**Visit note: rail-vehicle service company, door replacement**

The customer changes glazed train doors in its depots, where cranes cannot reach. Two fitters now carry each door. They want a hydraulic full-body exoskeleton, with powered legs and two lifting arms, so that one wearer can carry and hold a door while a colleague fastens it. They will build five suits a year in their own workshop and repair them there. They will pay for a premium machine.

**Work**
- Carry 60 kg, shared between both arms, and put the load into the floor, not the wearer.
- Hold doors 30 to 60 mm thick by their edges; the glass must stay untouched.
- Hold the door 350 mm ahead of the wearer's hips at shoulder height.
- Raise the arms through their full travel in 2.5 s.
- Walk at about 3 km/h. Squat with hips bent 80° and knees 115°.

**Wearer and surroundings**
- Fitters about 1.75 m tall, some 50 mm taller; hips up to 330 mm wide; work shoes size 42.
- Pass an 850 mm doorway with the arms forward.
- Suit mass 50 kg.
- Indoor depots with brake dust, oil and knocks.

**Supply**
- The depot's floor carts give oil at 160 bar and 24 V DC. The suit may draw 80 W.

**Safety**
- Letting go of the controls stops the suit.
- If oil or current fails, the load stays up and the door stays held. A helper must then be able to lower the load and free the wearer without power.
- The overhead safety line needs a 12 kN anchor to EN 795. A suit hanging from it stays within 10° of upright.

# The design

**What the door asks of the body**

Each arm carries 30 kg, or 300 N. The worst cases are a straight arm at the top of its travel, a full squat, and a step with everything on one leg. With a suit near 57.5 kg, that leg carries about 117.5 kg × 9.81 = 1.15 kN.

**1. Arms rooted behind the wearer**

The load runs from the tools through the arms, back frame, pelvis and outer legs to the floor. I put the shoulder axes 380 mm behind the hip axes. A straight, level arm has its jaws 792 mm out, so the door hangs 412 mm ahead of the hips and turns them with 600 N × 0.412 m = 247 N m. Shoulders directly above the hips would reach further, but make it 475 N m. They would also take the room of the wearer's own arms.

The arm planes stand 556 mm apart. Over the shoulder covers and the cables on them the suit is about 745 mm wide, which suits the doorway.

**2. Cylinders, not rotary actuators**

A single-vane actuator 30 mm wide on a 10 mm radius hub needs a vane radius of 34 mm to give the hip's 247 N m at 16 MPa, before any housing. The pivot hub here has a radius of 28 mm. Vane seals also leak, and the load must stay up without oil supply. A cylinder seals well and its end stops limit the joint.

One cylinder size serves hips, knees, shoulders and elbows: bore 28, rod 14, stroke 92 mm. After 5% seal friction it pushes 9.4 kN and pulls 7.0 kN. The shoulder decides the bore, because its cylinder lies above the arm and lifts by pulling:

| Joint | Lever | Travel | Torque at the tightest pose | Need |
|---|---|---|---|---|
| Shoulder, raised | 58 mm | 105° | 275 N m | 212 for the load, about 235 with the arm |
| Elbow | 58 mm | 105° | 304 N m | 137 for the load |
| Hip | 58 mm | 105° | 304 N m | 247 for the load, on one leg |
| Knee, full squat | 50 mm | 134° | 163 N m | about 120, to be tested |

A 25 mm bore would leave 201 N m at the raised shoulder and fail. A 58 mm lever turns only 105°, too little for the knee, so that joint has 50 mm.

At the 175 bar relief setting the push is 10.8 kN. Taken as a pinned strut 282 mm long, the hollow rod buckles at about 42 kN. The barrel's wall, 3 mm round the gland seat, sees 17.5 × 15 / 3 = 88 MPa. Fatigue at the cross hole that notches this seat has yet to be worked out. So has the pressure of oil shut in by the lock valves, which a knock or warmth can raise above 175 bar: the cylinders have no relief of their own.

**3. Forked joints that can be lengthened**

Each powered pivot is a 36 mm tongue between two 8 mm cheeks, on a 17 mm steel pin in two sealed spherical plain bearings. Each bearing can bear 56 kN, so slight misalignment matters more than load. Cheeks and beams join by 10 mm shoulder screws with a second set of holes 20 mm along. Thigh and shank together give 40 mm more leg.

**4. Free hips and ankles, with a buffer for one-legged standing**

Powering every axis would add valves, hoses and mass. Hip abduction, hip rotation and the ankles are therefore passive, and all but the ankle's yaw have springs. The wearer keeps the balance.

On one leg the pelvis would sag. The leg leans in freely for 7°, then a horn meets a polyurethane buffer: 700 N/mm at a 56 mm lever gives 38 N m a degree, or 115 N m at the 10° stop. Second pin holes move each leg 25 mm outward for wide hips.

**5. Jaws that close on the door's thickness**

A 12 mm cylinder at 14 MPa pushes each moving jaw with 1.5 kN. Its bronze carriage is 100 mm long, because the rod pushes above the bar while the pads grip below it. With dry slides I expect 1,050 N at the pads. Two faces at a friction of 0.3 hold 630 N against 300 N. Hooks under the door would be surer, but would obstruct fitting it into its frame. Oil can take friction below 300 / (2 × 1,050) = 0.14, where the door slips, so a webbing sling passes under it until the first fasteners hold; the frame needs room for the webbing. The sling hooks into a 4 mm plate on the outer side of each tool bar, clear of the sliding carriages. It is 25 mm webbing, 3.5 m long, with a cam buckle and two snap hooks, and bears 250 kg, or 2,450 N against the door's 600 N. A helper draws it tight under the door. Checks in the clamp valve keep the jaws shut.

**6. Holding without power, and getting out**

Servo valves spring shut without current, and two lock valves seal each joint cylinder. That also traps the wearer, so each of these eight has two lowering screws. A helper eases one with a nut driver to lower a load, or opens both to move the joint by hand. In a full squat the calf covers the knees' screws, so these must move to where the driver reaches them. The jaws would still pen the wearer in behind the door, so each clamp valve has a hand release, sunk in a collar against knocks and turned by the same nut driver. It opens both sides of the clamp to the return, where a vent allows 20 bar at most. On the rod's 50 mm² that leaves 2 × 50 = 100 N of the 1.5 kN, and the jaw can be pushed back by hand. The helper lowers the door until it stands on something before he opens the clamps.

Either grip's button enables the suit. Releasing both, or pressing the rear stop button, drops two relays in series. This shuts off the oil supply and empties the accumulator.

**7. Anchor above the back posts**

The eye stands ahead of the posts to hang the suit nearly upright. At 12 kN the bridge pivots on the posts' rear edges and pulls each front M8 screw with 12 × 165 / 68 / 2 = 15 kN. Class 12.9 screws bear 35 kN. The M12 eye bolt is the doubt: DIN 580 rates it at 340 kg, or 3.3 kN, for lifting and not for arresting a fall. An eye certified for 12 kN must replace it.

**8. Hoses and cables**

Supply and return cross a manifold at the waist. Leg hoses arch over the front of the hips and continue outside the thighs; the arm cylinders' hoses enter the shoulder covers from above. Trunk cables carry power and data to six node boards. All lines have slack for full travel at the long and wide settings, and every hose wears a burst sleeve.

**Making five suits a year**

- **Frame, beams, cheeks, cylinder bodies:** milled from 7075-T6. Ten thigh beams a year would not repay casting patterns or forging dies. Pockets need cutter radii and open access.
- **Back plate, foot plates, tray, grip brackets, sling plates, spring bars:** laser-cut sheet, bent where needed.
- **Pins, piston rods, lowering screws:** turned 42CrMo4; the joint pins are hardened and ground.
- **Glands, roll bushes, clamp carriages:** phosphor bronze, for sliding.
- **Covers:** powder-printed PA12, painted, mostly 2 mm thick. They need no moulds, and screw wells are built in.
- **Harness:** webbing and foam.
- **Bought:** bearings, bushes, seals, valves, hose ends, sensors, computer, sling, buckles and fasteners, mostly in standard sizes that the workshop can replace.

**Assembly and service**

1. Build and test the cylinders; press in bearings and bushes.
2. Bolt up the back frame and hang it by its eye.
3. Fit manifold, tray, boards and back plate.
4. Pin on each leg from hip to shank with its hip springs, pin in its two cylinders, then add ankle, foot and ankle springs.
5. Pin on each arm from shoulder to tool bar, pin in its two cylinders, then fit clamp, sling plate and grip.
6. Lay the lines, flush and bleed. Prove the stop circuit, the lowering screws and the clamps' hand releases at low pressure.
7. Fit covers and harness, then raise the load in steps on the safety line.

Covers come off by screws, and a cylinder comes out by its two pins.

**Check against the brief**

| Target | Verdict |
|---|---|
| 60 kg | Met at the arms: 275 N m against about 235 at the tightest point; squat to be tested |
| Doors 30 to 60 mm | Met: 26 to 66 mm |
| Edge grip, clear of the glass | Hold met while carrying, even with oil on the pads: the sling bears 2,450 N for the door's 600 N. **Missed** with oil in any frame that has no room for the webbing, where the door can slip: the gap is to be measured. With clean pads to be tested: 2.1 times the load expected with dry slides. Glass not shown clear: the jaws reach 45 mm in past the bar, and must be shortened if the door's border is narrower |
| 350 mm ahead of hips | Met: 412 mm |
| Arm travel in 2.5 s | Met if the cart's flow allows: 92 mm at 50 mm/s takes 1.8 s, and both arms then draw 6.5 L/min. The customer must state the flow |
| 3 km/h | To be tested |
| Squat 80° and 115° | Met at hip and knee: 92° and 132°. With the back upright the ankle needs 35° and has 32°, so the heel lifts slightly unless the hips bend to 115 − 32 = 83°, which they can |
| Hips 330 mm | Met at the wide setting: 368 mm between the covers, 348 between the thigh cuffs' pads |
| Taller wearers, size 42 shoes | Fit to be tested |
| 850 mm doorway | Met: about 745 mm |
| 50 kg | **Missed:** estimated 57.5 kg without oil or the loose sling. No cheap change saves 7.5 kg: would the customer accept it, as the floor bears the weight? |
| 80 W | To be tested: 3.3 A × 24 V = 79 W leaves almost no margin |
| Dust, oil and knocks | To be tested |
| Stop, hold and release | Provided, except for the knees' screws in a full squat, with 100 N at most left to push back at a released jaw; leakage, lowering and the jaws' release to be tested |
| 12 kN anchor; 10° hang | Anchor open until the eye bolt is replaced, then to be tested; about 7° expected |
| Cost | Not costed |
| Own workshop | To be asked whether it can mill, turn, grind, laser-cut and powder-print; other work must be bought in |

Three compromises remain. The rigid jaws lie flat only on doors about as wide as the arms stand apart, 520 mm between the tool bars, and have no lip if friction fails. The customer's door widths are still to be asked; others need jaws that swivel. A lowered arm would meet the hip, so the controller stops it 100 mm above the hip cover until the wearer swings it out by 22°. With a door held, going lower means squatting. The cylinders and steel pins that give the strength also cost the mass target.

**Before the suit is released**

The eye bolt must be replaced and the knees' lowering screws moved. The doors' widths, the borders round their glass and the gap round their lower edges in the customer's frames have to be measured. The mass awaits the customer's answer.

design.py (build123d, millimetres) builds the pieces and their assembly, and ends with product, the parts list, where each made piece names the folder of its shop programs. Part 1 of 6:

FILE: design.py
"""Hydraulic full-body exoskeleton: two legs of seven axes, two lifting arms with clamps, and a backpack."""

import functools
import math
from bisect import bisect
from collections import defaultdict
from itertools import accumulate

from build123d import *


# ---------------------------------------------------------------- Skeleton
# A link's own axes: X along it toward the hand or foot, Y forward or up, Z across to the wearer's right.
THIGH, SHANK, ANKLE_HEIGHT = 435, 420, 105
UPPER_ARM, FOREARM = 335, 513
LEG_Y, ARM_Y, FOOT_Y = 215, 278, 116
SHOULDER_X, SHOULDER_Z = -380, 1393
HIP_POSE, KNEE_POSE, SHOULDER_POSE, ELBOW_POSE = 10, 22, 66, 39
ANKLE_POSE = KNEE_POSE - HIP_POSE
HIP_Z = ANKLE_HEIGHT + SHANK * math.cos(math.radians(ANKLE_POSE)) + THIGH * math.cos(math.radians(HIP_POSE))
HIP_RANGE, KNEE_RANGE, ANKLE_RANGE = (-13, 92), (-2, 132), (-20, 32)
SHOULDER_RANGE, ELBOW_RANGE = (12, 117), (-1, 104)  # the ends of a cylinder's stroke are its joint's stops
SWIVEL_SWING, ABDUCTION_RANGE, ARM_CLEAR = 15, (-10, 15), 22

# ---------------------------------------------------------------- Pivots
LEAD_IN = 0.5
BEAM_Z, BEAM_Y = 18, 17  # half the width and half the depth of a beam
CHEEK_IN, CHEEK_OUT, HUB_OUT = 19, 27, 33  # faces of a cheek and of its hub
HUB_R, TONGUE_R = 28, 24
PIVOT_D, BEARING_D, BEARING_W, BEARING_OUTER_W, BEARING_RING = 17, 30, 14, 10, 20.7  # spherical plain bearing GE 17: bears 56 kN, and takes 9
BEARING_FLOOR, BEARING_SHOULDER, PIVOT_GRIP = BEAM_Z + (BEARING_W + BEARING_OUTER_W) / 2, 26, BEAM_Z + BEARING_W
CAP_R, CAP_HEIGHT, CAP_FLOOR, CAP_PILOT, CAP_HOLLOW = 27, 15, 11, 38, 34
CAP_SCREW_R, CAP_WEB, CAP_WINDOW, PIVOT_HOLLOW, SWIVEL_HOLLOW = 23, 6, 12, 11, 9
INNER_CAP, INNER_CAP_WEB, INNER_CAP_SEAT = 7, 5.5, 4  # the low cap on the wearer's side
ENCODER_D, ENCODER_T, ENCODER_SCREWS = 35, 1, [(0, 13.5), (0, -13.5)]
# The magnet stands 4.5 off the steel pin, and gives 45 mT at the chip, which asks for 35 to 70.
MAGNET_D, MAGNET_T, MAGNET_RISE, HOLDER_SPIGOT = 6, 3, 4.5, 3.5
FITTED_D, FITTED_SEAT = 10, 4  # shoulder screws, ISO 7379, which carry a link's moment in shear
LINK_PITCH = 20  # step of the length adjustment
LONG_SCREWS, SHORT_SCREWS = [(160, 0), (220, 0)], [(120, 0), (180, 0)]
COVER_HOLES = {"pod rear": (48, 0), "saddle": (76, 0), "pod front": (100, 0), "valve rear": (138, 0), "valve front": (190, 0)}
PEG, THIGH_PEGS, SHIN_PEGS = 6, [(201, 9)], [(80, 0), (150, 0)]

# ---------------------------------------------------------------- Cylinders
PRESSURE, RELIEF = 16, 17.5  # MPa
BORE, ROD, STROKE, SHUT_LENGTH = 28, 14, 92, 190
BODY_HALF, BODY_CORNER, BODY_REAR, BORE_FLOOR, PISTON_LENGTH = 18, 12, 19, 24, 16
GLAND_FACE = BORE_FLOOR + PISTON_LENGTH + STROKE
GLAND_D, GLAND_BORE, GLAND_SPIGOT, GLAND_THREAD, GLAND_FLANGE = 32, 30, 11.5, 8.5, 2  # M32 x 1
BODY_FRONT = GLAND_FACE + GLAND_SPIGOT + GLAND_THREAD
BORE_END, SEAL_CONE, GLAND_NOSE, GLAND_RELIEF = GLAND_FACE - 3, 20, 2.5, 1.5
RIB_HALF, RIB_TOP, RIB_END, GALLERY_Z, GALLERY_D, CROSS_D = 6.5, 28.5, 141, 21.5, 7, 4
LOCK_SEAT, LOCK_LENGTH, PORT_D = 3, 20, 3.5
CROSS_HOLES = [(BORE_FLOOR + 2.5, 0), (GLAND_FACE + 0.5, 0)]
VALVE_X, PAD_HALF, PAD_TOP, PORT_Y, PORT_Z = 83, 42, 44, 8, 36
PAD_WEB, PAD_BAY = 8.5, (6, PAD_HALF + 9, 16, 28)  # half the web between the bays in the pad's sides; a bay's ends from the valve, its bottom and top
P_PORT, T_PORT = 1, -1  # the side of every valve on which supply and return lie
LOWERING_VALVES = [(VALVE_X + way * 26.5, T_PORT * 3.5) for way in (-1, 1)]
LOWERING_BORE, LOWERING_THREAD, LOWERING_SEAT = (8, 9.5), (6, 15.5), (2.5, 17.5)  # steps of a needle valve's cavity: diameter and depth
LOWERING_GROOVE, LOWERING_NECK, LOWERING_HEAD, LOWERING_KEY = (-4.5, -3), (-9, -5.5), (7, 12), 5.5
VALVE_PORT, VALVE_PIN, VALVE_SCREWS = 6.1, (7.1, 7.1), [(x, y) for x in (-11.9, 11.9) for y in (-13.1, 13.1)]  # ISO 10372 size 01
GUIDE_GROOVE, SEAL_GROOVE, O_RING_GROOVE, ROD_GROOVE = (3.5, 7.5), (9, 12.2), (3.7, 6.9), (12, 16)
PISTON_GROOVE, GUIDE_FLOOR, O_RING_FLOOR, ROD_CONE = BORE - 7.5, BORE - 3.1, GLAND_BORE - 2.4, 2
ROD_SEAL, ROD_HOLLOW, ROD_PLUG, PISTON_KEYS = ROD + 5, (8.5, 100), (9, 7), [(-8.5, 0), (8.5, 0)]
STUD_D, STUD_PITCH, STUD_LENGTH, STUD_NECK, STUD_RELIEF, EYE_THREAD = 10, 1, 13, 8.5, 3, 15.5
PIN_HEAD, RELIEF_WIDTH, PIN_NIP = 4, 2.5, 0.1
LOAD_PIN_HEAD, FLAG_REACH, FLAG_T, SPACER_D, SPACER_SEAT = 9, 16, 2, 16, 3
G18, G14, G38 = 9.728, 13.157, 16.662  # pipe threads, ISO 228
EYE_PIN, EYE_SEAT, EYE_BALL, EYE_R, EYE_HALF, EYE_LENGTH, LUG_R = 12, 26, 16, 17, 7, 35, 14  # spherical bearing 12 x 26 x 16
LUG_SLOT, ROD_SHOULDER, EYE_GRIP = EYE_BALL + 0.2, SHUT_LENGTH - EYE_LENGTH - BORE_FLOOR, 0.02  # the eyes are bored to N7
ANCHOR_REACH, LEVER, HIP_LUG_ANGLE, SHOULDER_LUG_ANGLE, ELBOW_LEVER_ANGLE = 236, 58, 44, 69, 226
KNEE_REACH, KNEE_LEVER, KNEE_LEVER_ANGLE = 237.5, 50, 340.2
CHEEK_ANCHOR_ANGLE, BEAM_ANCHOR_ANGLE = 9, 192
HIP_SLOT, KNEE_SLOT, SHOULDER_SLOT, FORK_SLOT = 22, -12.5, (17, 32), -28  # floors of the slots in which the eyes swing
KNEE_SLOT_TILT = 8
BARREL_ROOM = 2  # the thigh beam's nose falls away from the hip cylinder, which leans toward it as the leg swings back

# ---------------------------------------------------------------- Swivels, ankle and foot
SWIVEL_D, BUSH_D, BUSH_LENGTH, BUSH_FLANGE, BUSH_WALL, FLANGE_T = 20, 23, 15, 30, 1.5, 1.9  # wrapped bushes, ISO 3547
SWIVEL_GAP, SWIVEL_OUT = 25, 35  # half sizes
SWIVEL_TONGUE = SWIVEL_GAP - BUSH_WALL - 0.1
STOP_R, STOP_D, DOWEL_FIT, KNUCKLE_R = 35, 8, 10, 19
DOWEL_GRIP = 0.025  # the hole that holds a dowel is reamed so much under its size, and one that slips over it so much over
HIP_BEAM, BRACKET, ABDUCTION_Y = 230, 75, 110
HIP_STOP_DEPTH, HIP_DOWEL, HIP_WINDOW_R, FORK_ROOT_R = 8, 18, 13, 5  # the hip beam's stop slot is blind, and leaves its lower edge whole
# A leg leans in freely by 7 degrees, which brings the pelvis over its foot. Then the buffer carries the pelvis: at 38 N m a degree, the loaded frame takes up the last 3.
BUFFER, BUFFER_LEVER, BUFFER_FREE, HORN_HALF, HORN_FOOT, HORN_PITCH = 30, 56, 7, 14, 11, 16
WIDTH_STEP = 25  # each leg may be pinned so much further out: 338 or 388 between the tops of the thigh covers
SPRING_BAR, HIP_POSTS = 3, 10  # two opposed springs centre the hip's rotation with 0.7 N m a degree
BAR_STRIP, BAR_FLAT, BAR_BEND, BAR_HOOK = (-4, 18), 18, 22, (12, 26)  # the bar's wings: their edges, where and how far they are bent, and the eye from there
BAR_HOLES = (16.2, STOP_D + 0.2, 5)  # for the pin, the dowel and a spring's hook
HOOD_BOARD, HOOD_SCREWS = SWIVEL_OUT + HUB_OUT + CAP_FLOOR - PIVOT_GRIP, [(20, -8), (20, 8)]
YAW_BLOCK, YAW_SHOULDER, YAW_STOP_R, YAW_STOP_D = 26, 50, 19.5, 5
SPINDLE_PILOT, SPINDLE_STUD, CLIP_GROOVE = 8, 26, (53, 54.35)
ROLL_Z, ROLL_HALF, ROLL_LUG, ROLL_STOP = 48, 28, 12, 18
ANKLE_SCREWS = [(39, -17), (39, 17)]
SPRING_X, SPRING_Z, SPRING_PIN, SPRING_FOOT, SPRING_RISE, ROCKER_R = (-52, 62), 31, 6, 23, 7, 12.6
SPRING_EYE, HOOK_GROOVE, HIP_SPAN = 23, 2.5, 82
PIN_HOOK, POST_HOOK = 2.95, 0.2  # from the axis of a pin or an eye to the middle of the wire that is hooked on it
ANKLE_SPAN = ANKLE_HEIGHT + SPRING_RISE - SPRING_FOOT + 2 * PIN_HOOK
# Springs: outside, wire, coils, free and fitted length. The hip's pulls 165 N, which holds a lifted leg out
ANKLE_SPRING, HIP_SPRING = (17, 1.4, 19, 57, ANKLE_SPAN), (20, 2.8, 12.25, 66, HIP_SPAN)
INNER_SPRING = (20, 1.8, 16, 57, ANKLE_SPAN)  # each pulls 24 N more than an outer one, and so a lifted foot hangs level
TREAD, SOLE, LOAD_CELL, FOOT_PLATE, INSOLE = 5, 6, 12, 5, 5.5
SOLE_TOP = TREAD + SOLE
SOLE_SPINE, SOLE_SKIN = 13, 2.5
LOAD_CELLS, CELL_SCREW = [-40, 175], 13
FOOT_HOLES = [(x + way * CELL_SCREW, 0) for x in LOAD_CELLS for way in (-1, 1)]
BINDING_SCREWS = [(x, 0) for x in (-75, 67.5, 149, 252)]
FOOT_WINDOWS = [(-5, 60, -25, 25, 10), (75, 140, -27, 27, 10), (205, 240, -25, 25, 10)]
HEEL_SCREWS, HEEL_COVER_SCREWS = [-40, 0, 40], [(-30, 20), (30, 20)]
FOOT_OUTLINE = [(-95, -42, 36), (70, -44, 200), (165, -58, 120), (262, -48, 45), (262, 48, 45), (165, 58, 120), (70, 44, 200), (-95, 42, 36)]  # from the ankle
SHOE_OUTLINE = [(-97, -49, 42), (70, -50, 200), (165, -63, 120), (264, -50, 46), (264, 50, 46), (165, 63, 120), (70, 50, 200), (-97, 49, 42)]  # round a work shoe of size 42
OUTRIGGER_HALF, OUTRIGGER_Z, HEEL_HALF = 80, 50, 15
TREAD_NOTCHES = [145, 190, 235]
BUCKLE_X, BUCKLE_HEIGHT, BUCKLE_SCREW, BINDING_WALL = 135, 82, 19, 2.5
INSTEP_FOOT, INSTEP_LEAN, INSTEP_HALF, INSTEP_SLOT, INSTEP_TOP = -48, 45, 47, 42, 135

# ---------------------------------------------------------------- Tool
CLAMP_X, CLAMP_LENGTH, CLAMP_BED, CLAMP_RANGE = 285, 70, BEAM_Y - 3, (-21, 19)
CLAMP_BORE, CLAMP_ROD_D, CLAMP_FLOOR, CLAMP_PRESSURE, REGULATOR = 12, 8, 10, 14, 46
CLAMP_AXIS = CLAMP_BED + 14
CLAMP_SCREWS, CLAMP_PORTS = [(12.5, CLAMP_X + 8), (-12.5, CLAMP_X + 40)], [(-7, CLAMP_X + 22), (7, CLAMP_X + 58)]
CARRIAGE_X, CARRIAGE_LENGTH, CARRIAGE_WEB, CARRIAGE_POST = 378, 54, 14, 23  # the post stays 25 clear of the cylinder
SLIDE_LENGTH, SLIDE_WIDTH, SLIDE_FLOOR, SLIDE_TOP, SLIDE_PLAY, WEAR_PLATE = 100, 20, BEAM_Y - 6, BEAM_Y + 3, 0.15, 1
JAW_WIDTH, JAW_DEPTH, JAW_REACH, JAW_PAD, JAW_GAP = 24, 16, 45, 3, 45
JAW_FOOT, JAW_SCREWS, JAW_FIT, JAW_SEAT = 10, [-34, 0], 8, 6.5  # a long foot in a channel under the bar, on two shoulder screws
MOVING_JAW = CARRIAGE_X + CARRIAGE_LENGTH - JAW_WIDTH / 2
FIXED_JAW = MOVING_JAW + JAW_WIDTH + 2 * JAW_PAD + JAW_GAP
SLING_X, SLING_EYE, SLING_SCREWS, SLING_SHEET = FIXED_JAW - 27, (0, -27), [(-10, 2), (10, 2)], 4  # the eye lies between the jaws, where a hook has room behind it
GRIP_X, GRIP_Y, GRIP_Z, GRIP_SENSOR, GRIP_SCREW, GRIP_THREAD = 325, -4, 67, 16, 12, 14
GRIP_TOP, GRIP_BOTTOM, GRIP_SHEET, GRIP_WIDTH, GRIP_BUTTON, GRIP_SWITCH = 22, -82, 4, 36, 72, 76
GRIP_HOLLOW, GRIP_BOLTS = 84, [(-7, 0), (7, 0)]
GRIP_ANGLE = [(GRIP_TOP + GRIP_SHEET, GRIP_Z + 16, 0), (GRIP_TOP + GRIP_SHEET, 0, 2 * GRIP_SHEET), (GRIP_Y - GRIP_SCREW - 8, 0, 0)]
FOREARM_COVER_SCREWS = [(228, 8), (212, -8)]

# ---------------------------------------------------------------- Back frame
POST_REAR, POST_FRONT, POST_Y, POST_HALF, POST_TOP = -355, -305, 55, 9, 1485
POST_X = (POST_REAR + POST_FRONT) / 2
PLATE = SWIVEL_OUT - SWIVEL_GAP
PELVIS_SCREWS, SHOULDER_SCREWS, BRIDGE_SCREWS = [-26, 26], [-385, -425], [POST_REAR + 20, POST_FRONT + 18]
BRIDGE_DEPTH, BRIDGE_NOSE, BRIDGE_BOSS = 30, 14, 11
SHOULDER_DOWEL = sum(SHOULDER_SCREWS) / 2
TETHER_X, DOWEL_LENGTH, DOWEL_SEAT = -190, 20, 11
WEB_SCREWS, WEB_BOSS, WEB_WALL, WEB_RIB = [(-442, 76), (-381, 76), (-416, 238), (-442, 238)], 7, 3.5, 3
PACK_SCREWS = {"lower": (1080, 1125), "middle": (1190, 1280), "top": (1448, 1476)}
SPACER_HEIGHTS, TRAY, BACK_PLATE_X, BACK_PLATE = [1125, 1420], 2, -203, 3
TRAY_HALF, TRAY_FOOT, CABLE_GLAND_X = 95, 1108, 53
TRAY_SECTION = [(SPACER_HEIGHTS[1] + 16, 0, 0), (TRAY_FOOT, 0, 2 * TRAY), (TRAY_FOOT, CABLE_GLAND_X + 16, 0)]
CABLE_CLIPS, CLIP_HEIGHT = [(y, z) for z in (1268, 1252) for y in (-84, 84)], 38
CABLE_GLANDS = {"supply": (0, 16), "shut-off": (25, 12), "pressure": (-25, 12), "right leg": (-76, 12), "left leg": (76, 12)}  # across, and thread
MANIFOLD_REAR, MANIFOLD_HALF, MANIFOLD_BOTTOM, MANIFOLD_TOP = -415, 102, 1010, 1058
SUPPLY, RETURN, MANIFOLD_PORTS = (-378, 1045), (-401, 1023), [-90, -74, 74, 90]
LEG_PORTS = MANIFOLD_PORTS[::3]
INLET_Y, OUTLET_Y, ACCUMULATOR_Y, GAUGE_Y, MANIFOLD_SCREW_Z = 22, -22, -4, -34, 1034
VALVE_SEAT, VALVE_NOSE = MANIFOLD_TOP + 6, 15
COMPUTER_Z, COMPUTER_SCREWS = 1335, [(y, z) for y in (-80, 80) for z in (-35, 35)]
POWER_Z, POWER_BOARD, POWER_SCREWS = 1205, (140, 96), [(x, y) for x in (-65, 65) for y in (-43, 43)]
NODE_BOARD, NODE_SCREWS = (68, 42), [(-30, -9), (30, 9)]
NODE_PLUGS = {"trunk": -24.5, "encoder": -11.5, "valve": -1.5, "sensor": 7, "tool": 21.5}  # a row along each long edge; no two kinds have the same number of pins
POWER_PLUGS = {"right leg": (-45, -38), "pressure": (-21, -38), "supply": (0, -38), "shut-off": (21, -38), "left leg": (45, -38), "right lamp": (-60, 0), "left lamp": (60, 0),
               "right arm": (-45, 38), "service": (-60, -21), "computer": (0, 38), "stop": (24, 38), "left arm": (45, 38), "right grip": (-60, 21), "left grip": (60, 21)}
BOX_LENGTH, BOX_WIDTH, BOX_DEPTH, BOX_SCREW, BOX_BOARD = 92, 50, 24, 40, 15
THIGH_BOX, SHANK_BOX, FOREARM_BOX, THIGH_NECK = 324, 238, 140, 30
ARM_BOX_DEPTH, ARM_VALVE_X, ARM_VALVE_SCREW = 58, -22, 17
THIGH_CUFF, SHANK_CUFF = (259, 70, 23), (259, 51, 8)  # along the link, radius and half the flat: for legs 530 and 350 round
CUFF_SCREW, CUFF_STAND, CUFF_WALL, CUFF_BACK = 9, 56, 3, 7
CUFF_STEM, CUFF_SEAT, CUFF_PAD, CUFF_SWING, STRAP_LAP = (16, 32), 35, 3, 80, 72
WEBBING, WEBBING_T, STRAP_BAR, STRAP_FOLD, STRAP_TAIL = 50, 2, 6.5, 24, 80
STRAP_TOP, STRAP_Y, STRAP_LEAN, STRAP_DROP = 1455, 82, 7, 290
CHEST_BUCKLE, CHEST_ANGLE, D_RING, TAB_WIDTH = (246, -117), -70, 41, 30
PAD_WIDTH, PAD_CORNER, SHOULDER_FOAM, BELT_FOAM = 72, 14, 12, 8
BELT_Z, BELT_REACH, BELT_HALF, BELT_CORNER, BELT_SCREWS, LUMBAR_PAD = 1040, 318, 150, 95, [-30, 30], 70

# ---------------------------------------------------------------- Hoses and cables
# Every hose wears a woven burst sleeve, which is drawn in one with it
TETHER, CORD, HOSE, CLAMP_HOSE, TRUNK, LEAD = 16, 8, 8, 6, 5, 3
BUNDLE, BUNDLE_OFFSET, BUNDLE_WIDTH = 18, 24, 12  # the clips that hold hoses to the hip beams and to the lower shoulder plate
SHOULDER_CLIP, TRUNK_OFFSET = (140, 12), 12
FERRULES = {TETHER: 56, HOSE: 30, CLAMP_HOSE: 30}  # lengths

# ---------------------------------------------------------------- Covers
# A corner of a faceted cover: along, forward, radius; then the bevel of the edge that follows it, and whether that edge has a wall.
# A sculpted cover: the rows of its skin (along, rear or bottom, front or top, crown), how full their section is, the radius of its edge, and the corners that it is cut to.
WALL, LIP = 2, 6
THIGH_COVER = (((50, -66, 100, 42), (110, -70, 118, 49), (180, -70, 140, 53), (250, -60, 155, 52), (335, -20, 165, 46)), 3, 5,
               ((56, -48, 7), (78, 2, 60), (80, 77, 8), (205, 116, 200), (281, 130, 80), (322, 128, 7), (266, 60, 100), (180, -48, 12)))
THIGH_FACET = ((60, 50, 86), (180, 68, 120), (330, 78, 142))  # along, and forward at the two heights that follow
FACET_HEIGHTS = (52, 22)
THIGH_SKIRT, SKIRT_SECTION = [(262, 56, 0), (323, 56, 4), (350, 110, 0), (306, 110, 0)], [(54, 47, 0), (78, 45, 20), (106, 31, 6), (106, 0, 0)]
KNEE_COVER = (((86, -76, -28, 28), (130, -101, -10, 42), (175, -127, 10, 53), (230, -162, 45, 55), (280, -160, 90, 55), (330, -150, 122, 55), (380, -130, 136, 55), (430, -90, 132, 51)), 3, 7,
              ((93, -52, 12), (240, -52, 16), (314, 33, 80), (351, 107, 9), (424, 88, 10), (412, 58, 20), (379, 10, 45), (378, -72, 30), (277, -125, 80), (226, -138, 25), (170, -134, 30), (93, -110, 9)))
SHIN_COVER = [(30, 44, 6, 10, True), (108, 68, 60, 13, True), (180, 86, 60, 14, True), (240, 88, 30, 14, True), (282, 76, 8, 4, False), (273, 44, 15, 4, False), (224, -6, 20, 4, False), (105, -24, 30, 4, False), (62, -4, 15, 4, False)]
CALF_COVER = (((134, -78, -16, 27), (160, -98, 4, 34), (200, -114, 35, 39), (245, -123, 80, 45), (295, -125, 105, 52), (345, -114, 110, 52), (415, -90, 100, 45)), 3.3, 6,
              ((140, -41, 24), (250, -39, 20), (312, 28, 60), (323, 59, 8), (386, 44, 12), (373, 10, 45), (377, -34, 36), (408, -60, 26), (406, -140, 8), (140, -140, 8)))
KNEE_OPENING = [(153, -1, 0), (157, 26, 20), (194, 45.5, 50), (316, 47.5, 0), (390, 47.5, 0), (390, -1, 0)]  # along and across
KNEE_LIP = [(158, -117, 0), (164, -114.5, 0), (198, -120, 40), (224, -133, 25), (268, -122, 80), (290, -113.5, 0), (297, -116, 0), (297, -160, 0), (158, -160, 0)]  # squares the opening's edge
CALF_SOCKET, CALF_SLOT = (294, -126), (226, 21)
VALVE_COVER = [(122, -32, 12, 5, False), (131, 68, 10, 9, True), (192, 68, 18, 14, True), (252, 22, 12, 5, False), (212, -76, 12, 9, True), (152, -76, 22, 10, False)]
SADDLE = [(8, 34, 6, 4, False), (10, 88, 14, 12, True), (58, 92, 50, 12, True), (128, 68, 8, 4, False), (122, 30, 6, 2, False)]
SADDLE_STEP = ([(18, 56, 5), (94, 40, 5), (94, 63, 5), (56, 77, 40), (20, 74, 5)], 49, 4)
FOREARM_COVER = [(48, 31, 6, 8, True), (282, 25, 6, 3, False), (268, -44, 25, 3, False), (246, -68, 25, 3, False), (207, -78, 8, 3, False), (186, -43, 50, 3, False), (152, -21, 60, 3, False), (104, -17, 80, 3, False), (44, -8, 6, 3, False)]
THIGH_HALF, KNEE_HALF, SHIN_HALF, VALVE_HALF, SADDLE_HALF, FOREARM_HALF = 50, 53, 46, 76, 44, 39
THIGH_SCREW, PILLAR = COVER_HOLES["pod front"], 60
THIGH_TIES, KNEE_TIES, SHIN_TIES, CALF_TIES = [(236, 102), (278, 110)], [(120, -72), (352, 70)], [(120, 28), (226, 28)], [(335, -45), (275, -88)]
KNEE_PEGS, CALF_PEGS = [(322, 14), (362, 14)], [(335, -19), (352, 19)]
HIP_COVER = (((-360, -110, 10, 53), (-300, -82, 42, 59), (-230, -58, 64, 62), (-130, -45, 73, 63), (0, -41, 72, 63), (100, -24, 64, 62)), 3, 8,
             ((-348, 3, 10), (-268, 47, 200), (-120, 61, 1400), (91, 53, 10), (75, -13, 10), (20, -28, 100), (-130, -31, 900), (-220, -39, 260), (-308, -74, 10)))
HIP_COVER_SCREWS, HIP_COVER_RIM, HIP_COVER_TILT = [(-207, -17), (-70, -17)], 2, 49
HIP_COVER_HOLES = [(70, 26)]
CREASE, CREASE_DEPTH = 2.5, 0.8
POD_BARREL = (((-24, -60, 0, 86), (10, -74, 2, 90), (50, -83, 2, 91), (95, -85, 0, 87), (126, -80, -4, 78)), 3, 8, ((-4, 20, 0), (-16, -100, 0), (108, -100, 0), (122, 20, 0)))
POD_BASE = [(-66, -44, 12), (-22, -58, 20), (108, -60, 10), (119, 10, 14), (44, 44, 120), (8, 54, 40), (-48, 44, 16)]
POD_BAND, POD_RIB = [(-69, -40, 10), (-40, -40, 8), (-32, 18, 8), (-12, 30, 7), (-16, 52, 8), (-51, 47, 18)], [(-2, 6, 8), (92, -8, 7), (94, 10, 7), (44, 31, 100), (2, 38, 8)]
POD_STEPS = [(POD_BASE, 68, 6), (POD_BAND, 80, 6), (POD_RIB, 80, 6)]  # corners, height, and the radius of the edge
POD_RIM, POD_WINDOW = 46, [(-37, -42, 5), (-14, -44, 5), (-7, 24, 5), (-29, 14, 5)]
DRIVER_HOLE = 12  # over a lowering screw
SCREW_SWING = 6  # a cylinder swings the lowering screw by its anchor so far toward the arm's axis
VALVE_NOTCH = (207, 245, -65, -31)  # in the valve cover, for the elbow's front lowering screw, and its valve when the upper arm is set long
PACK_PROFILE = [(-60, 1558, 0), (-420, 1542, 60), (-480, 1462, 150), (-517, 1295, 400), (-512, 1175, 300), (-474, 1048, 150), (-412, 966, 60), (-60, 966, 0)]
PACK_SECTION = [(150, 940, 0), (169, 1080, 200), (169, 1445, 60), (128, 1570, 0)]
PACK_FRONT = [(-178, 900, 0), (-178, 1140, 20), (-198, 1175, 60), (-213, 1345, 150), (-190, 1415, 100), (-160, 1477, 60), (-170, 1600, 0)]
PACK_EDGE, PACK_SEAMS, PACK_JOINT = 40, (1140, 1354), -270
PACK_HALF = PACK_SECTION[1][0]
PACK_WINDOW = [(-423, 1033, 6), (-412, 1060, 8), (-276, 1070, 6), (-276, 1090, 3), (-248, 1090, 4), (-248, 1127, 4), (-222, 1128, 0), (-222, 1150, 0), (-100, 1150, 0), (-100, 900, 0), (-372, 900, 0), (-372, 1000, 6), (-343, 1003, 4), (-343, 1022, 6)]
WING = [(-221, 1138, 3, 1, False), (-180, 1138, 10, 6, True), (-152, 1108, 40, 6, True), (-87, 1078, 14, 6, True), (-87, 1036, 20, 6, True), (-116, 1012, 25, 6, True), (-203, 1004, 4, 1, False)]
WING_SCREWS, SOCKET_AT = [(135, 1035), (135, 1095)], (-262, 1109)
LAMP_AT, LAMP_PLATE, LAMP_STRIP, LAMP_SCREWS = (-300, 1191), (190, 58), (128, 11), [(x, y) for x in (-55, 0, 55) for y in (-16, 16)]
LAMP_T, LAMP_CORNER = 4, 14
STOP_BUTTON_Z, STOP_BUTTON_X = 1320, -512


# ================================================================ Sketches and features
ALONG_X, ALONG_Y = Plane.YZ, Plane.ZX
SIDE_VIEW = Plane.XZ  # x forward, y up, z to the wearer's right
PITCHES = {2.5: 0.45, 3: 0.5, 4: 0.7, 5: 0.8, 6: 1, 8: 1.25, 10: 1.5, 12: 1.75, 16: 1.5, 17: 1, 20: 1.5, 32: 1, G18: 0.907, G14: 1.337, G38: 1.337}
NUTS = {10: (16, 5), 12: (18, 6), 16: (24, 8)}  # ISO 4035: across flats, and height
WASHERS = {10: (10.5, 20, 2), 16: (17, 30, 3)}  # ISO 7089: bore, outside and thickness
TAP_DRILLS = {2.5: 2.05, 3: 2.5, 4: 3.3, 5: 4.2, 6: 5, 8: 6.8, 10: 8.5, 12: 10.2, 16: 14.5, 20: 18.5, 32: 31, G18: 8.8, G14: 11.8, G38: 15.25}


def polar(radius, angle, centre=(0, 0)):
    return centre[0] + radius * math.cos(math.radians(angle)), centre[1] + radius * math.sin(math.radians(angle))


def outline(corners):
    """A face through corners (x, y, radius)."""
    points, arcs = [Vector(c[0], c[1]) for c in corners], []
    for k, here in enumerate(points):
        back, on, radius = (points[k - 1] - here).normalized(), (points[(k + 1) % len(points)] - here).normalized(), corners[k][2]
        half = math.acos(max(-1, min(1, back.dot(on)))) / 2
        run = radius / math.tan(half)
        arcs.append((here + back * run, here + (back + on).normalized() * (radius / math.sin(half) - radius), here + on * run) if radius else (here, None, here))
    return closed(arcs)


def wrap(circles):
    """A face whose edge runs anticlockwise round circles (x, y, radius); a negative radius is a hollow."""
    normals = []
    for (x, y, r), (u, v, s) in zip(circles, circles[1:] + circles[:1]):
        normals.append(math.degrees(math.atan2(v - y, u - x) - math.acos((r - s) / math.hypot(u - x, v - y))))
    arcs = []
    for k, (x, y, r) in enumerate(circles):
        sweep = (normals[k] - normals[k - 1]) % 360 - 360 * (r < 0)
        first, middle, last = (Vector(*polar(r, normals[k - 1] + sweep * part, (x, y))) for part in (0, 0.5, 1))
        arcs.append((first, middle if r else None, last))
    return closed(arcs)


def closed(arcs):
    edges = []
    for (first, middle, last), following in zip(arcs, arcs[1:] + arcs[:1]):
        if middle is not None:
            edges.append(Edge.make_three_point_arc(first, middle, last))
        if (following[0] - last).length > 1e-6:
            edges.append(Edge.make_line(last, following[0]))
    face = Face(Wire(edges))
    return face if face.normal_at().Z > 0 else -face


def oblong(x0, x1, y0, y1, radius=0):
    return outline([(x0, y0, radius), (x1, y0, radius), (x1, y1, radius), (x0, y1, radius)])


def slot(a, b, width):
    return wrap([(*a, width / 2), (*b, width / 2)])


def stop_slot(centre, radius, middle, swing, pin):
    """The curved slot in which a stop pin swings so far to each side."""
    half = pin / 2 + 0.1
    swing -= math.degrees(0.1 / radius)
    ends = [polar(radius, middle + way * swing, centre) for way in (-1, 1)]
    at = lambda r, way: Vector(*polar(r, middle + way * swing, centre))
    tips = [Vector(*polar(half, middle + way * (swing + 90), end)) for way, end in zip((-1, 1), ends)]
    inner, outer = radius - half, radius + half
    return closed([(at(outer, -1), at(outer, 0), at(outer, 1)), (at(outer, 1), tips[1], at(inner, 1)), (at(inner, 1), at(inner, 0), at(inner, -1)), (at(inner, -1), tips[0], at(outer, -1))])


def hexagon(across):
    return outline([(*polar(across / math.sqrt(3), 60 * k), 0) for k in range(6)])


def pad(face, z0, z1, on=Plane.XY, mode=Mode.ADD):
    extrude(on.offset(z0).location * face, z1 - z0, dir=on.z_dir, mode=mode)


def pocket(face, z0, z1, on=Plane.XY):
    pad(face, z0, z1, on, Mode.SUBTRACT)


def trim(face, z0, z1, on=Plane.XY):
    pad(face, z0, z1, on, Mode.INTERSECT)


def turned(profile, points=((0, 0),), on=Plane.XY, mode=Mode.ADD):
    """Revolves a profile of (radius, height) about the plane's normal at each point."""
    solid = Solid.revolve(Face(Wire.make_polygon([(r, 0, z) for r, z in profile])), 360, Axis.Z)
    add([on.location * Pos(*point) * solid for point in points], mode=mode)


def groove(rim, floor, z0, z1):
    """The corners of a groove in a turned profile."""
    return [(rim, z0), (floor, z0), (floor, z1), (rim, z1)]


def boss(points, d, z0, z1, on=Plane.XY):
    turned([(0, z0), (d / 2, z0), (d / 2, z1), (0, z1)], points, on)


def drill(points, d, z0, z1, on=Plane.XY):
    turned([(0, z0), (d / 2, z0), (d / 2, z1), (0, z1)], points, on, Mode.SUBTRACT)


def seat(points, d, mouth, end, on=Plane.XY, through=False):
    """A fitting bore with a lead-in at its mouth, and at both ends if it goes through."""
    r, way = d / 2, math.copysign(LEAD_IN, end - mouth)
    far = [(r, end - way), (r + LEAD_IN, end)] if through else [(r, end)]
    turned([(0, mouth), (r + LEAD_IN, mouth), (r, mouth + way), *far, (0, end)], points, on, Mode.SUBTRACT)


def tapped(points, d, mouth, end, on=Plane.XY, fine=None):
    """A blind thread, with its tap drill two pitches deeper; "fine" is a pitch other than the usual."""
    floor, core = end + math.copysign(2 * (fine or PITCHES[d]), end - mouth), d - fine if fine else TAP_DRILLS[d]
    turned([(0, mouth), (d / 2, mouth), (d / 2, end), (core / 2, end), (core / 2, floor), (0, floor)], points, on, Mode.SUBTRACT)


def both_sides(face, web, half):
    pocket(face, web, half)
    pocket(face, -half, -web)


def mirrored(part, about=Plane.XY):
    with BuildPart() as other:
        add(part)
        mirror(about=about, mode=Mode.REPLACE)
    return other.part


def inset(corners, by):
    """The corners with each edge moved inward by its own distance."""
    points = [Vector(c[0], c[1]) for c in corners]
    sense = math.copysign(1, sum(a.cross(b).Z for a, b in zip(points, points[1:] + points[:1])))
    ways = [(b - a).normalized() for a, b in zip(points, points[1:] + points[:1])]
    moved = []
    for k, point in enumerate(points):
        turn = ways[k - 1].cross(ways[k]).Z * sense
        corner = point + (ways[k] * by[k - 1] - ways[k - 1] * by[k]) / turn
        radius = corners[k][2] and max(corners[k][2] - math.copysign(1, turn) * (by[k - 1] + by[k]) / 2, 1.5)
        moved.append((corner.X, corner.Y, radius))
    return moved


def armour(corners, rim, half, depth, wall=0):
    """A faceted cover from its rim to its side face, with each edge's bevel running over depth; with wall, the room inside."""
    levels = [(rim - bool(wall), 0, 1), (half - depth - 0.4 * wall, 0, 1), (half - 0.3 * depth - 0.85 * wall, 0.4, 0.6), (half - wall, 1, 0.3)]
    return Solid.make_loft([Pos(0, 0, z) * outline(inset(corners, [c[3] * part + wall * lean for c in corners])).outer_wire() for z, part, lean in levels], ruled=True)


def armour_shell(corners, rim, half, depth):
    """The cover, hollowed, and open along the edges that have no wall."""
    add(armour(corners, rim, half, depth))
    add(armour(corners, rim, half, depth, WALL), mode=Mode.SUBTRACT)
    if not all(c[4] for c in corners):
        opening = inset(corners, [WALL + 0.2 if c[4] else -1 for c in corners])
        pocket(outline([(x, y, r if corners[k][4] == corners[k - 1][4] else 1) for k, (x, y, r) in enumerate(opening)]), rim - 1, half - depth + 0.2)


def wall_ends(corners, rim, top):
    """Cuts a faceted cover's walls off square where they end."""
    drill([c[:2] for before, c in zip(corners[-1:] + corners, corners) if before[4] != c[4]], 28, rim - 1, top + 0.2)


def wells(points, foot, top, clear=4.5, floor=4):
    """Pillars from the side face down to what carries the cover, each with a well for its screw."""
    boss(points, 14, foot, top)
    drill(points, 9, foot + floor, top + 30)
    drill(points, clear, foot, top)


def ties(points, half, right):
    """The pillars by which two half covers are screwed together: wells in the right half, pilots in the left."""
    if right:
        wells(points, 0, half - 1)
    else:
        boss(points, 11, 0, half - 1)
        drill(points, 3.3, 0, 16)


def pegs(points, foot, half):
    """Pillars that bear on the link, each with a peg in one of its holes; a bridge ties a pair, and leads pass under it."""
    r = PEG / 2 - 0.2
    turned([(0, foot - 5), (r - LEAD_IN, foot - 5), (r, foot - 4.5), (r, foot), (6.5, foot), (6.5, half - 1), (0, half - 1)], points)
    if len(points) > 1:
        pad(slot(*points, 14), foot + 14, half - 1)


def inner_face(path, thickness):
    """The corners (x, y, radius) of a strap's inner face, from those of its outer face, which run clockwise."""
    points = [Vector(c[0], c[1]) for c in path]
    ways = [(b - a).normalized() for a, b in zip(points, points[1:])]
    inner = []
    for k, point in enumerate(points):
        before, after = ways[max(k - 1, 0)], ways[min(k, len(ways) - 1)]
        shift = Vector(before.Y + after.Y, -before.X - after.X) * thickness / (1 + before.dot(after))
        inner.append(((point + shift).X, (point + shift).Y, path[k][2] and path[k][2] + math.copysign(thickness, before.cross(after).Z)))
    return inner


def band(path, thickness):
    """The edge view of a strap."""
    return outline(list(path) + inner_face(path, thickness)[::-1])


# ---------------------------------------------------------------- Flowing shells
def section(x, y0, y1, z1, rim, n):
    """Half a full ellipse across X at x: y0 to y1 wide at the rim, with its crown at z1."""
    y, half, high = (y0 + y1) / 2, (y1 - y0) / 2, z1 - rim
    turns = [k * math.pi / 400 for k in range(401)]
    fine = [Vector(x, y + half * math.copysign(abs(math.cos(t)) ** (2 / n), math.cos(t)), rim + high * (abs(math.sin(t)) ** (2 / n) if 0 < k < 400 else 0)) for k, t in enumerate(turns)]
    run = [0, *accumulate((b - a).length for a, b in zip(fine, fine[1:]))]
    spots = [(bisect(run, s := run[-1] * k / 12) - 1, s) for k in range(1, 12)]
    points = [fine[0], *(fine[i] + (fine[i + 1] - fine[i]) * ((s - run[i]) / (run[i + 1] - run[i])) for i, s in spots), fine[-1]]
    ways = [Vector(0, 0, way * run[-1] / 12) for way in (1, -1)]
    return Wire([Edge.make_spline(points, ways, parameters=list(range(13)), scale=False), Edge.make_line(fine[-1], fine[0])])


def even(rows, count=24):
    """Rows at even steps, on curves that pass through the given ones and never overshoot them."""
    steps = [math.hypot(b[0] - a[0], max(abs(v - u) for u, v in zip(a[1:], b[1:]))) for a, b in zip(rows, rows[1:])]
    rates = [[(v - u) / h for u, v in zip(a, b)] for a, b, h in zip(rows, rows[1:], steps)]
    slopes = [rates[0], *([2 * p * q / (p + q) if p * q > 0 else 0 for p, q in zip(a, b)] for a, b in zip(rates, rates[1:])), rates[-1]]
    out = []
    for i in range(count):
        s, k = i * sum(steps) / (count - 1), 0
        while k < len(steps) - 1 and s > steps[k]:
            s, k = s - steps[k], k + 1
        t, h = s / steps[k], steps[k]
        out.append([(1 + 2 * t) * (1 - t) ** 2 * a + t * (1 - t) ** 2 * h * p + t * t * (3 - 2 * t) * b + t * t * (t - 1) * h * q for a, b, p, q in zip(rows[k], rows[k + 1], slopes[k], slopes[k + 1])])
    return out


@functools.cache
def flowing(rows, rim, n, wall=0, past=False):
    """A smooth half body through rows (x, y0, y1, crown); with wall, the room inside, which may run out past both ends."""
    rows = even(rows)
    if wall:
        near = [(rows[max(k - 1, 0)], rows[min(k + 1, len(rows) - 1)]) for k in range(len(rows))]
        rows = [[r[0], *(r[i] + way * wall * math.hypot(1, (b[i] - a[i]) / (b[0] - a[0])) for i, way in ((1, 1), (2, -1), (3, -1)))] for r, (a, b) in zip(rows, near)]
        rows[0][0] += -1 if past else wall
        rows[-1][0] -= -1 if past else wall
    return Solid.make_loft([section(*row, rim - bool(wall), n) for row in rows])


@functools.cache
def sculpted(shape, wall=0, rim=0):
    """A flowing half body, cut to its corners and rounded along the cut; with wall, the room inside."""
    rows, n, edge, corners = shape
    with BuildPart() as body:
        add(flowing(rows, rim, n, wall))
        trim(outline(inset(corners, [wall] * len(corners))), rim - 2, 100)
        skin = body.faces().filter_by(GeomType.BSPLINE).sort_by(Axis.Z)[-1]
        fillet([cut for cut in skin.edges() if cut.center().Z > rim + 0.1], edge - wall)
    return body.part


def open_edges(room, *zones):
    """Takes a sculpted cover's edge wall away within the zones, as high as the room reaches."""
    for zone in zones:
        with BuildPart() as mouth:
            add(room)
            trim(zone, -0.5, 100)
        add(mouth.part, mode=Mode.SUBTRACT)


def under_lip(shape, lip=LIP):
    return flowing(shape[0], 0, shape[1], lip)


def pillars(inside, tie_points, peg_points, foot, right):
    """Ties and pegs, which run up into a sculpted skin."""
    with BuildPart() as posts:
        pegs(peg_points, foot, PILLAR)
        ties(tie_points, PILLAR, right)
        add(inside, mode=Mode.INTERSECT)
    if right:
        drill(tie_points, 8.6, 10, PILLAR)
    add(posts.part)


HIP_LUG, SHOULDER_LUG = polar(LEVER, HIP_LUG_ANGLE), polar(LEVER, SHOULDER_LUG_ANGLE)
KNEE_EYE, ELBOW_EYE = polar(KNEE_LEVER, KNEE_LEVER_ANGLE), polar(LEVER, ELBOW_LEVER_ANGLE)
CHEEK_ANCHOR = polar(ANCHOR_REACH, CHEEK_ANCHOR_ANGLE)
KNEE_ANCHOR, ELBOW_ANCHOR = polar(KNEE_REACH, BEAM_ANCHOR_ANGLE, (THIGH, 0)), polar(ANCHOR_REACH, BEAM_ANCHOR_ANGLE, (UPPER_ARM, 0))
CHEEK_FLAG, KNEE_FLAG, ELBOW_FLAG = ((x, y - math.copysign(FLAG_REACH, y)) for x, y in (CHEEK_ANCHOR, KNEE_ANCHOR, ELBOW_ANCHOR))
CAP_ANGLES = [60, 180, 300]
CAP_SCREWS = [polar(CAP_SCREW_R, angle) for angle in CAP_ANGLES]
ROCKER_TIPS = [polar(x, ANKLE_POSE + 90) for x in SPRING_X]
ROCKER_PINS = [polar(-SPRING_RISE, ANKLE_POSE, tip) for tip in ROCKER_TIPS]


# ================================================================ Covers: printed in PA12 and painted
def thigh_facet(wall=0):
    """What the long facet between the thigh cover's side and its front cuts off."""
    high, low = (z - 1.2 * wall for z in FACET_HEIGHTS)
    return Solid.make_loft([Wire.make_polygon([(x, 2 * a - b, 2 * high - low), (x, 2 * b - a, 2 * low - high), (x, 2 * b - a, 2 * high - low)]) for x, a, b in THIGH_FACET])


def faceted(body, wall):
    with BuildPart() as cut:
        add(body)
        add(thigh_facet(wall), mode=Mode.SUBTRACT)
    return cut.part


@functools.cache
def thigh_shell():
    """A skirt, one step below the skin, closes the front of the gap to the knee cover."""
    with BuildPart() as skirt:
        pad(band(SKIRT_SECTION, WALL), 250, 360, ALONG_X)
        trim(outline(THIGH_SKIRT), 0, PILLAR)
    with BuildPart() as shell:
        add(faceted(sculpted(THIGH_COVER), 0))
        add(faceted(sculpted(THIGH_COVER, WALL), WALL), mode=Mode.SUBTRACT)
        open_edges(faceted(under_lip(THIGH_COVER), LIP), oblong(40, 92, -30, 62), outline([(134, -60, 0), (320, -60, 0), (310, 70, 0), (276, 98, 0), (134, 0, 0)]))
        pocket(oblong(40, 203, -30, 22, 6), -140, -56, Plane.XZ)  # notch for the hip valve and its hoses
        add(skirt.part)
        wells([THIGH_SCREW], CHEEK_OUT, THIGH_HALF - 3)
    return shell.part


def thigh_cover(right):
    with BuildPart() as cover:
        add(thigh_shell())
        pillars(faceted(under_lip(THIGH_COVER, WALL / 2), WALL / 2), THIGH_TIES, THIGH_PEGS, CHEEK_OUT, right)
    return cover.part


@functools.cache
def knee_shell():
    """Its peak is closed behind. Below that it has an opening, in which the calf nests at a deep squat."""
    with BuildPart() as shell:
        add(sculpted(KNEE_COVER))
        add(sculpted(KNEE_COVER, WALL), mode=Mode.SUBTRACT)
        open_edges(under_lip(KNEE_COVER), outline([(134, -64, 0), (250, -70, 0), (342, 49, 0), (312, 65, 0), (134, 0, 0)]), oblong(360, 440, -46, 68))
        pocket(outline(KNEE_OPENING), 44, 170, Plane.XZ)
        pocket(outline(KNEE_LIP), 20, PILLAR)
        ribbed(KNEE_COVER[-1], [(14, 17), (29, 32)], oblong(300, 352, 63, 96))
        ribbed(KNEE_COVER[-1], [(21, 24)], oblong(362, 412, 80, 120))
    return shell.part


def knee_cover(right):
    with BuildPart() as cover:
        add(knee_shell())
        pillars(under_lip(KNEE_COVER, WALL / 2), KNEE_TIES, KNEE_PEGS, BEAM_Z, right)
    return cover.part


def ribbed(corners, grooves, zone):
    """Shallow grooves in a cover's edge wall, between the heights given and within a zone."""
    skin = zone - outline(inset(corners, [1] * len(corners)))
    for z0, z1 in grooves:
        pocket(skin, z0, z1)


def shin_cover(right):
    with BuildPart() as cover:
        armour_shell(SHIN_COVER, 0, SHIN_HALF, 10)
        ribbed(SHIN_COVER, [(15, 18)], oblong(42, 268, 46, 100))
        for x in (82, 128, 236):
            ribbed(SHIN_COVER, [(-1, 35)], oblong(x, x + 4, 46, 100))
        pegs(SHIN_PEGS, CHEEK_OUT, SHIN_HALF)
        ties(SHIN_TIES, SHIN_HALF, right)
    return cover.part


@functools.cache
def calf_shell():
    with BuildPart() as shell:
        add(sculpted(CALF_COVER))
        add(sculpted(CALF_COVER, WALL), mode=Mode.SUBTRACT)
        open_edges(under_lip(CALF_COVER), outline([(130, -60, 0), (360, -60, 0), (360, -140, 0), (420, -140, 0), (420, 26, 0), (370, 37, 0), (330, 30, 0), (130, 120, 0)]))
        pocket(oblong(120, CALF_SLOT[0], -CALF_SLOT[1], CALF_SLOT[1], 16), 50, 140, Plane.XZ)  # the knee's cylinder enters here at a deep squat
        ribbed(CALF_COVER[-1], [(10, 13), (24, 27)], oblong(296, 324, 39, 51))
    return shell.part


def calf_cover(right):
    with BuildPart() as cover:
        add(calf_shell())
        pillars(under_lip(CALF_COVER, WALL / 2), CALF_TIES, CALF_PEGS, BEAM_Z, right)
        socket, face = [(0, CALF_SOCKET[0])], CALF_SOCKET[1]
        if right:  # a tongue across the seam carries the test socket, so that the other half comes off without it
            boss(socket, 28, face, face + 5, ALONG_Y)
            drill(socket, 24, face + WALL, face + 8, ALONG_Y)
        drill(socket, 16 if right else 28.6, face - 1, face + 8, ALONG_Y)
    return cover.part


def make_thigh_cover_right():
    return thigh_cover(True)


def make_thigh_cover_left():
    return mirrored(thigh_cover(False))


def make_knee_cover_right():
    return knee_cover(True)


def make_knee_cover_left():
    return mirrored(knee_cover(False))


def make_shin_cover_right():
    return shin_cover(True)


def make_shin_cover_left():
    return mirrored(shin_cover(False))


def make_calf_cover_right():
    return calf_cover(True)


def make_calf_cover_left():
    return mirrored(calf_cover(False))


def hub_ring(radius, mouth, top, lead):
    """The ring round an encoder, with three tabs that lie under the cap's screws."""
    face = HUB_OUT + CAP_HEIGHT
    turned([(radius - WALL, 36), (radius, 36), (radius, top - 5), (radius - 1.2, top - 1.5), (radius - 4, top), (mouth + 1, top), (mouth, top - 1), (mouth, top - 4), (radius - WALL, top - 7)])
    for angle in CAP_ANGLES:
        pad(Rot(0, 0, angle) * oblong(CAP_SCREW_R - 3.5, radius - 1, -4, 4, 1), face, face + 2)
    drill(CAP_SCREWS, 3.4, face, face + 2)
    pocket(oblong(-3.5, 3.5, 30, lead, 3), radius - 6, radius + 1, ALONG_X)  # the encoder's lead


def make_knee_ring():
    """The ring round the knee's encoder, and the tail that covers its lead."""
    tail, foot, top = [(30, -21, 2, 7, True), (206, -20, 14, 7, True), (206, 20, 14, 7, True), (30, 21, 2, 7, True)], KNEE_HALF + 1.5, 68
    with BuildPart() as ring:
        armour_shell(tail, foot, top, 7)
        drill([(0, 0)], 84, foot - 1, top + 1)
        hub_ring(44, 35, top + 1, 51)
        boss([(192, 0)], 10, SHIN_HALF, top - 1)
    return ring.part


def make_ankle_ring():
    apron = [(-22, 26, 2, 4, True), (-44, 28, 4, 4, False), (-44, -28, 4, 4, True), (-22, -26, 2, 4, False)]
    with BuildPart() as ring:
        armour_shell(apron, 40, 54, 5)
        drill([(0, 0)], 73, 38, 56)
        hub_ring(38, 26, 61, 44)
    return ring.part

def make_heel_cover():
    half, side = 89, 60
    across = [(-22, 7, 0), (side, 7, 2), (side, 36, 5), (side - 22, 58, 5), (-22, 58, 0)]
    with BuildPart() as hollow:
        pad(outline([(y, z, r) for z, y, r in inset(across, [-2, WALL, WALL, -2, -2])]), WALL - half, half - WALL, ALONG_X)
        trim(oblong(-40, side - WALL + 0.1, WALL - half, half - WALL, 8 - WALL), 0, 70, ALONG_Y)
    with BuildPart() as cover:
        pad(outline([(y, z, r) for z, y, r in across]), -half, half, ALONG_X)
        trim(oblong(-40, side + 0.1, -half, half, 8), 0, 70, ALONG_Y)
        add(hollow.part, mode=Mode.SUBTRACT)
        pocket(oblong(-40, side - 12, 8 - half, half - 8, 5), 30, 70, ALONG_Y)
        wells(HEEL_COVER_SCREWS, HEEL_HALF, side - 1)
    return cover.part


def hip_cover_tilt(s):
    """The cover is longer than the printer's chamber is high, and stands across it from corner to corner."""
    return Rot(0, s * HIP_COVER_TILT, 0)


@functools.cache
def make_hip_cover_right():
    with BuildPart() as shell:
        add(sculpted(HIP_COVER, 0, HIP_COVER_RIM))
        add(sculpted(HIP_COVER, WALL, HIP_COVER_RIM), mode=Mode.SUBTRACT)
        pocket(outline([(-128, -70, 0), (-128, 0, 0), (5, 0, 0), (5, 70, 0), (100, 70, 0), (100, -70, 0)]), 0, 30)
        pocket(outline([(-110, -70, 0), (-110, -15, 8), (0, -15, 0), (66, -8, 0), (66, 70, 0), (100, 70, 0), (100, -70, 0)]), 0, THIGH_HALF + 2)  # way for the thigh
        pocket(wrap([(0, 0, 35), (4, -50, 40)]), 0, 70)
        pocket(outline([(0, -262, 0), (47, -256, 10), (47, -180, 30), (26, -100, 0), (0, -100, 0)]), -70, -26, ALONG_Y)  # knuckle and centring springs
        pocket(outline([(0, -205, 0), (0, -380, 0), (17, -380, 0)]), -100, 70, ALONG_Y)  # clears the knuckle
        wells(HIP_COVER_SCREWS, BEAM_Z, 60)
    with BuildPart() as cover:
        add(hip_cover_tilt(1) * shell.part)
        drill(HIP_COVER_HOLES, 5, 40, 70, Plane(hip_cover_tilt(1)))
    return cover.part


def make_hip_cover_left():
    return mirrored(make_hip_cover_right())


def rounded_step(corners, top, edge, foot, wall=0):
    with BuildPart() as step:
        pad(outline(inset(corners, [wall] * len(corners))), foot - bool(wall), top - wall)
        fillet(step.edges().group_by(Axis.Z)[-1], edge - wall)
    return step.part


def pod_body(wall):
    """A barrel, a rib above it and a band behind both, which step up from a common base; with wall, the room inside."""
    with BuildPart() as body:
        add([sculpted(POD_BARREL, wall, POD_RIM), *(rounded_step(*step, POD_RIM, wall) for step in POD_STEPS)])
    return body.part


@functools.cache
def make_pod_right():
    screws = [COVER_HOLES["pod rear"], COVER_HOLES["pod front"]]
    with BuildPart() as room:
        add(pod_body(WALL))
        pad(oblong(54, 89, -12, 4), 60, 73)  # joins the rooms of barrel and rib
        drill(screws, 14, 0, 100)
    with BuildPart() as pod:
        add(pod_body(0))
        add(room.part, mode=Mode.SUBTRACT)
        wells(screws, CHEEK_OUT, POD_RIM + 16)
        pocket(outline(POD_WINDOW), POD_RIM + 2, 100)  # the leads to the forearm come out here
    return pod.part


def make_pod_left():
    return mirrored(make_pod_right())


def make_saddle():
    """Straddles the shoulder cylinder's rod eye."""
    hole = COVER_HOLES["saddle"]
    with BuildPart() as saddle:
        armour_shell(SADDLE, 0, SADDLE_HALF, 10)
        wall_ends(SADDLE, 0, SADDLE_HALF - 10)
        ribbed(SADDLE, [(8, 11), (22, 25)], oblong(30, 104, 60, 100))
        add(rounded_step(*SADDLE_STEP, SADDLE_HALF - WALL))
        add(rounded_step(*SADDLE_STEP, SADDLE_HALF - WALL, WALL), mode=Mode.SUBTRACT)
        pad(outline([(hole[0] - 8, -9, 5), (hole[0] + 8, -9, 5), (hole[0] + 14, 40, 0), (hole[0] - 14, 40, 0)]), SADDLE_HALF - 3.5, SADDLE_HALF - 0.5)
        wells([hole], CHEEK_OUT, SADDLE_HALF - 0.5)
        pocket(outline([(98, 14, 0), (140, 14, 0), (140, 90, 0), (110, 90, 0), (110, 68, 0), (98, 68, 4)]), 0, SADDLE_HALF)  # the cylinder's pad and hose ends
        pocket(oblong(80, 140, 14, 66, 4), 0, SADDLE_HALF - WALL)
        mirror(about=Plane.XY)
    return saddle.part


def valve_cover(s):
    """Lies over the servo valves of shoulder and elbow. In any pose and at either length of the arm, a nut driver reaches the four lowering screws through three slots and a notch, and past its edge."""
    (x, y), (u, v) = polar(LEVER, SHOULDER_LUG_ANGLE + 90 - SHOULDER_POSE), polar(LEVER, ELBOW_LEVER_ANGLE + ELBOW_POSE, (UPPER_ARM, 0))
    shoulder, elbow = (math.degrees(math.atan2(b - rear[1], a - rear[0])) for a, b, rear in ((x, y, CHEEK_ANCHOR), (u, v, ELBOW_ANCHOR)))
    along, aside = LOWERING_VALVES[0]
    screws = [polar(s * aside, angle + 90, polar(along, angle, anchor)) for angle, anchor in ((shoulder, CHEEK_ANCHOR), (elbow, ELBOW_ANCHOR))]
    with BuildPart() as cover:
        armour_shell(VALVE_COVER, 42, VALVE_HALF, 12)
        wall_ends(VALVE_COVER, 42, VALVE_HALF - 12)
        pad(slot((146, 22), (232, 14), 5), VALVE_HALF - 1, VALVE_HALF + 1.5)  # ridge
        wells([COVER_HOLES["valve rear"], COVER_HOLES["valve front"]], CHEEK_OUT, VALVE_HALF - 1)
        for screw in (*screws, polar(LINK_PITCH, 0, screws[1])):
            pocket(slot(screw, polar(SCREW_SWING, math.copysign(90, -screw[1]), screw), DRIVER_HOLE), PAD_TOP, VALVE_HALF)
        pocket(oblong(*VALVE_NOTCH, DRIVER_HOLE / 2), PAD_TOP, VALVE_HALF)
    return cover.part


def make_valve_cover_right():
    return valve_cover(1)


def make_valve_cover_left():
    return mirrored(valve_cover(-1))
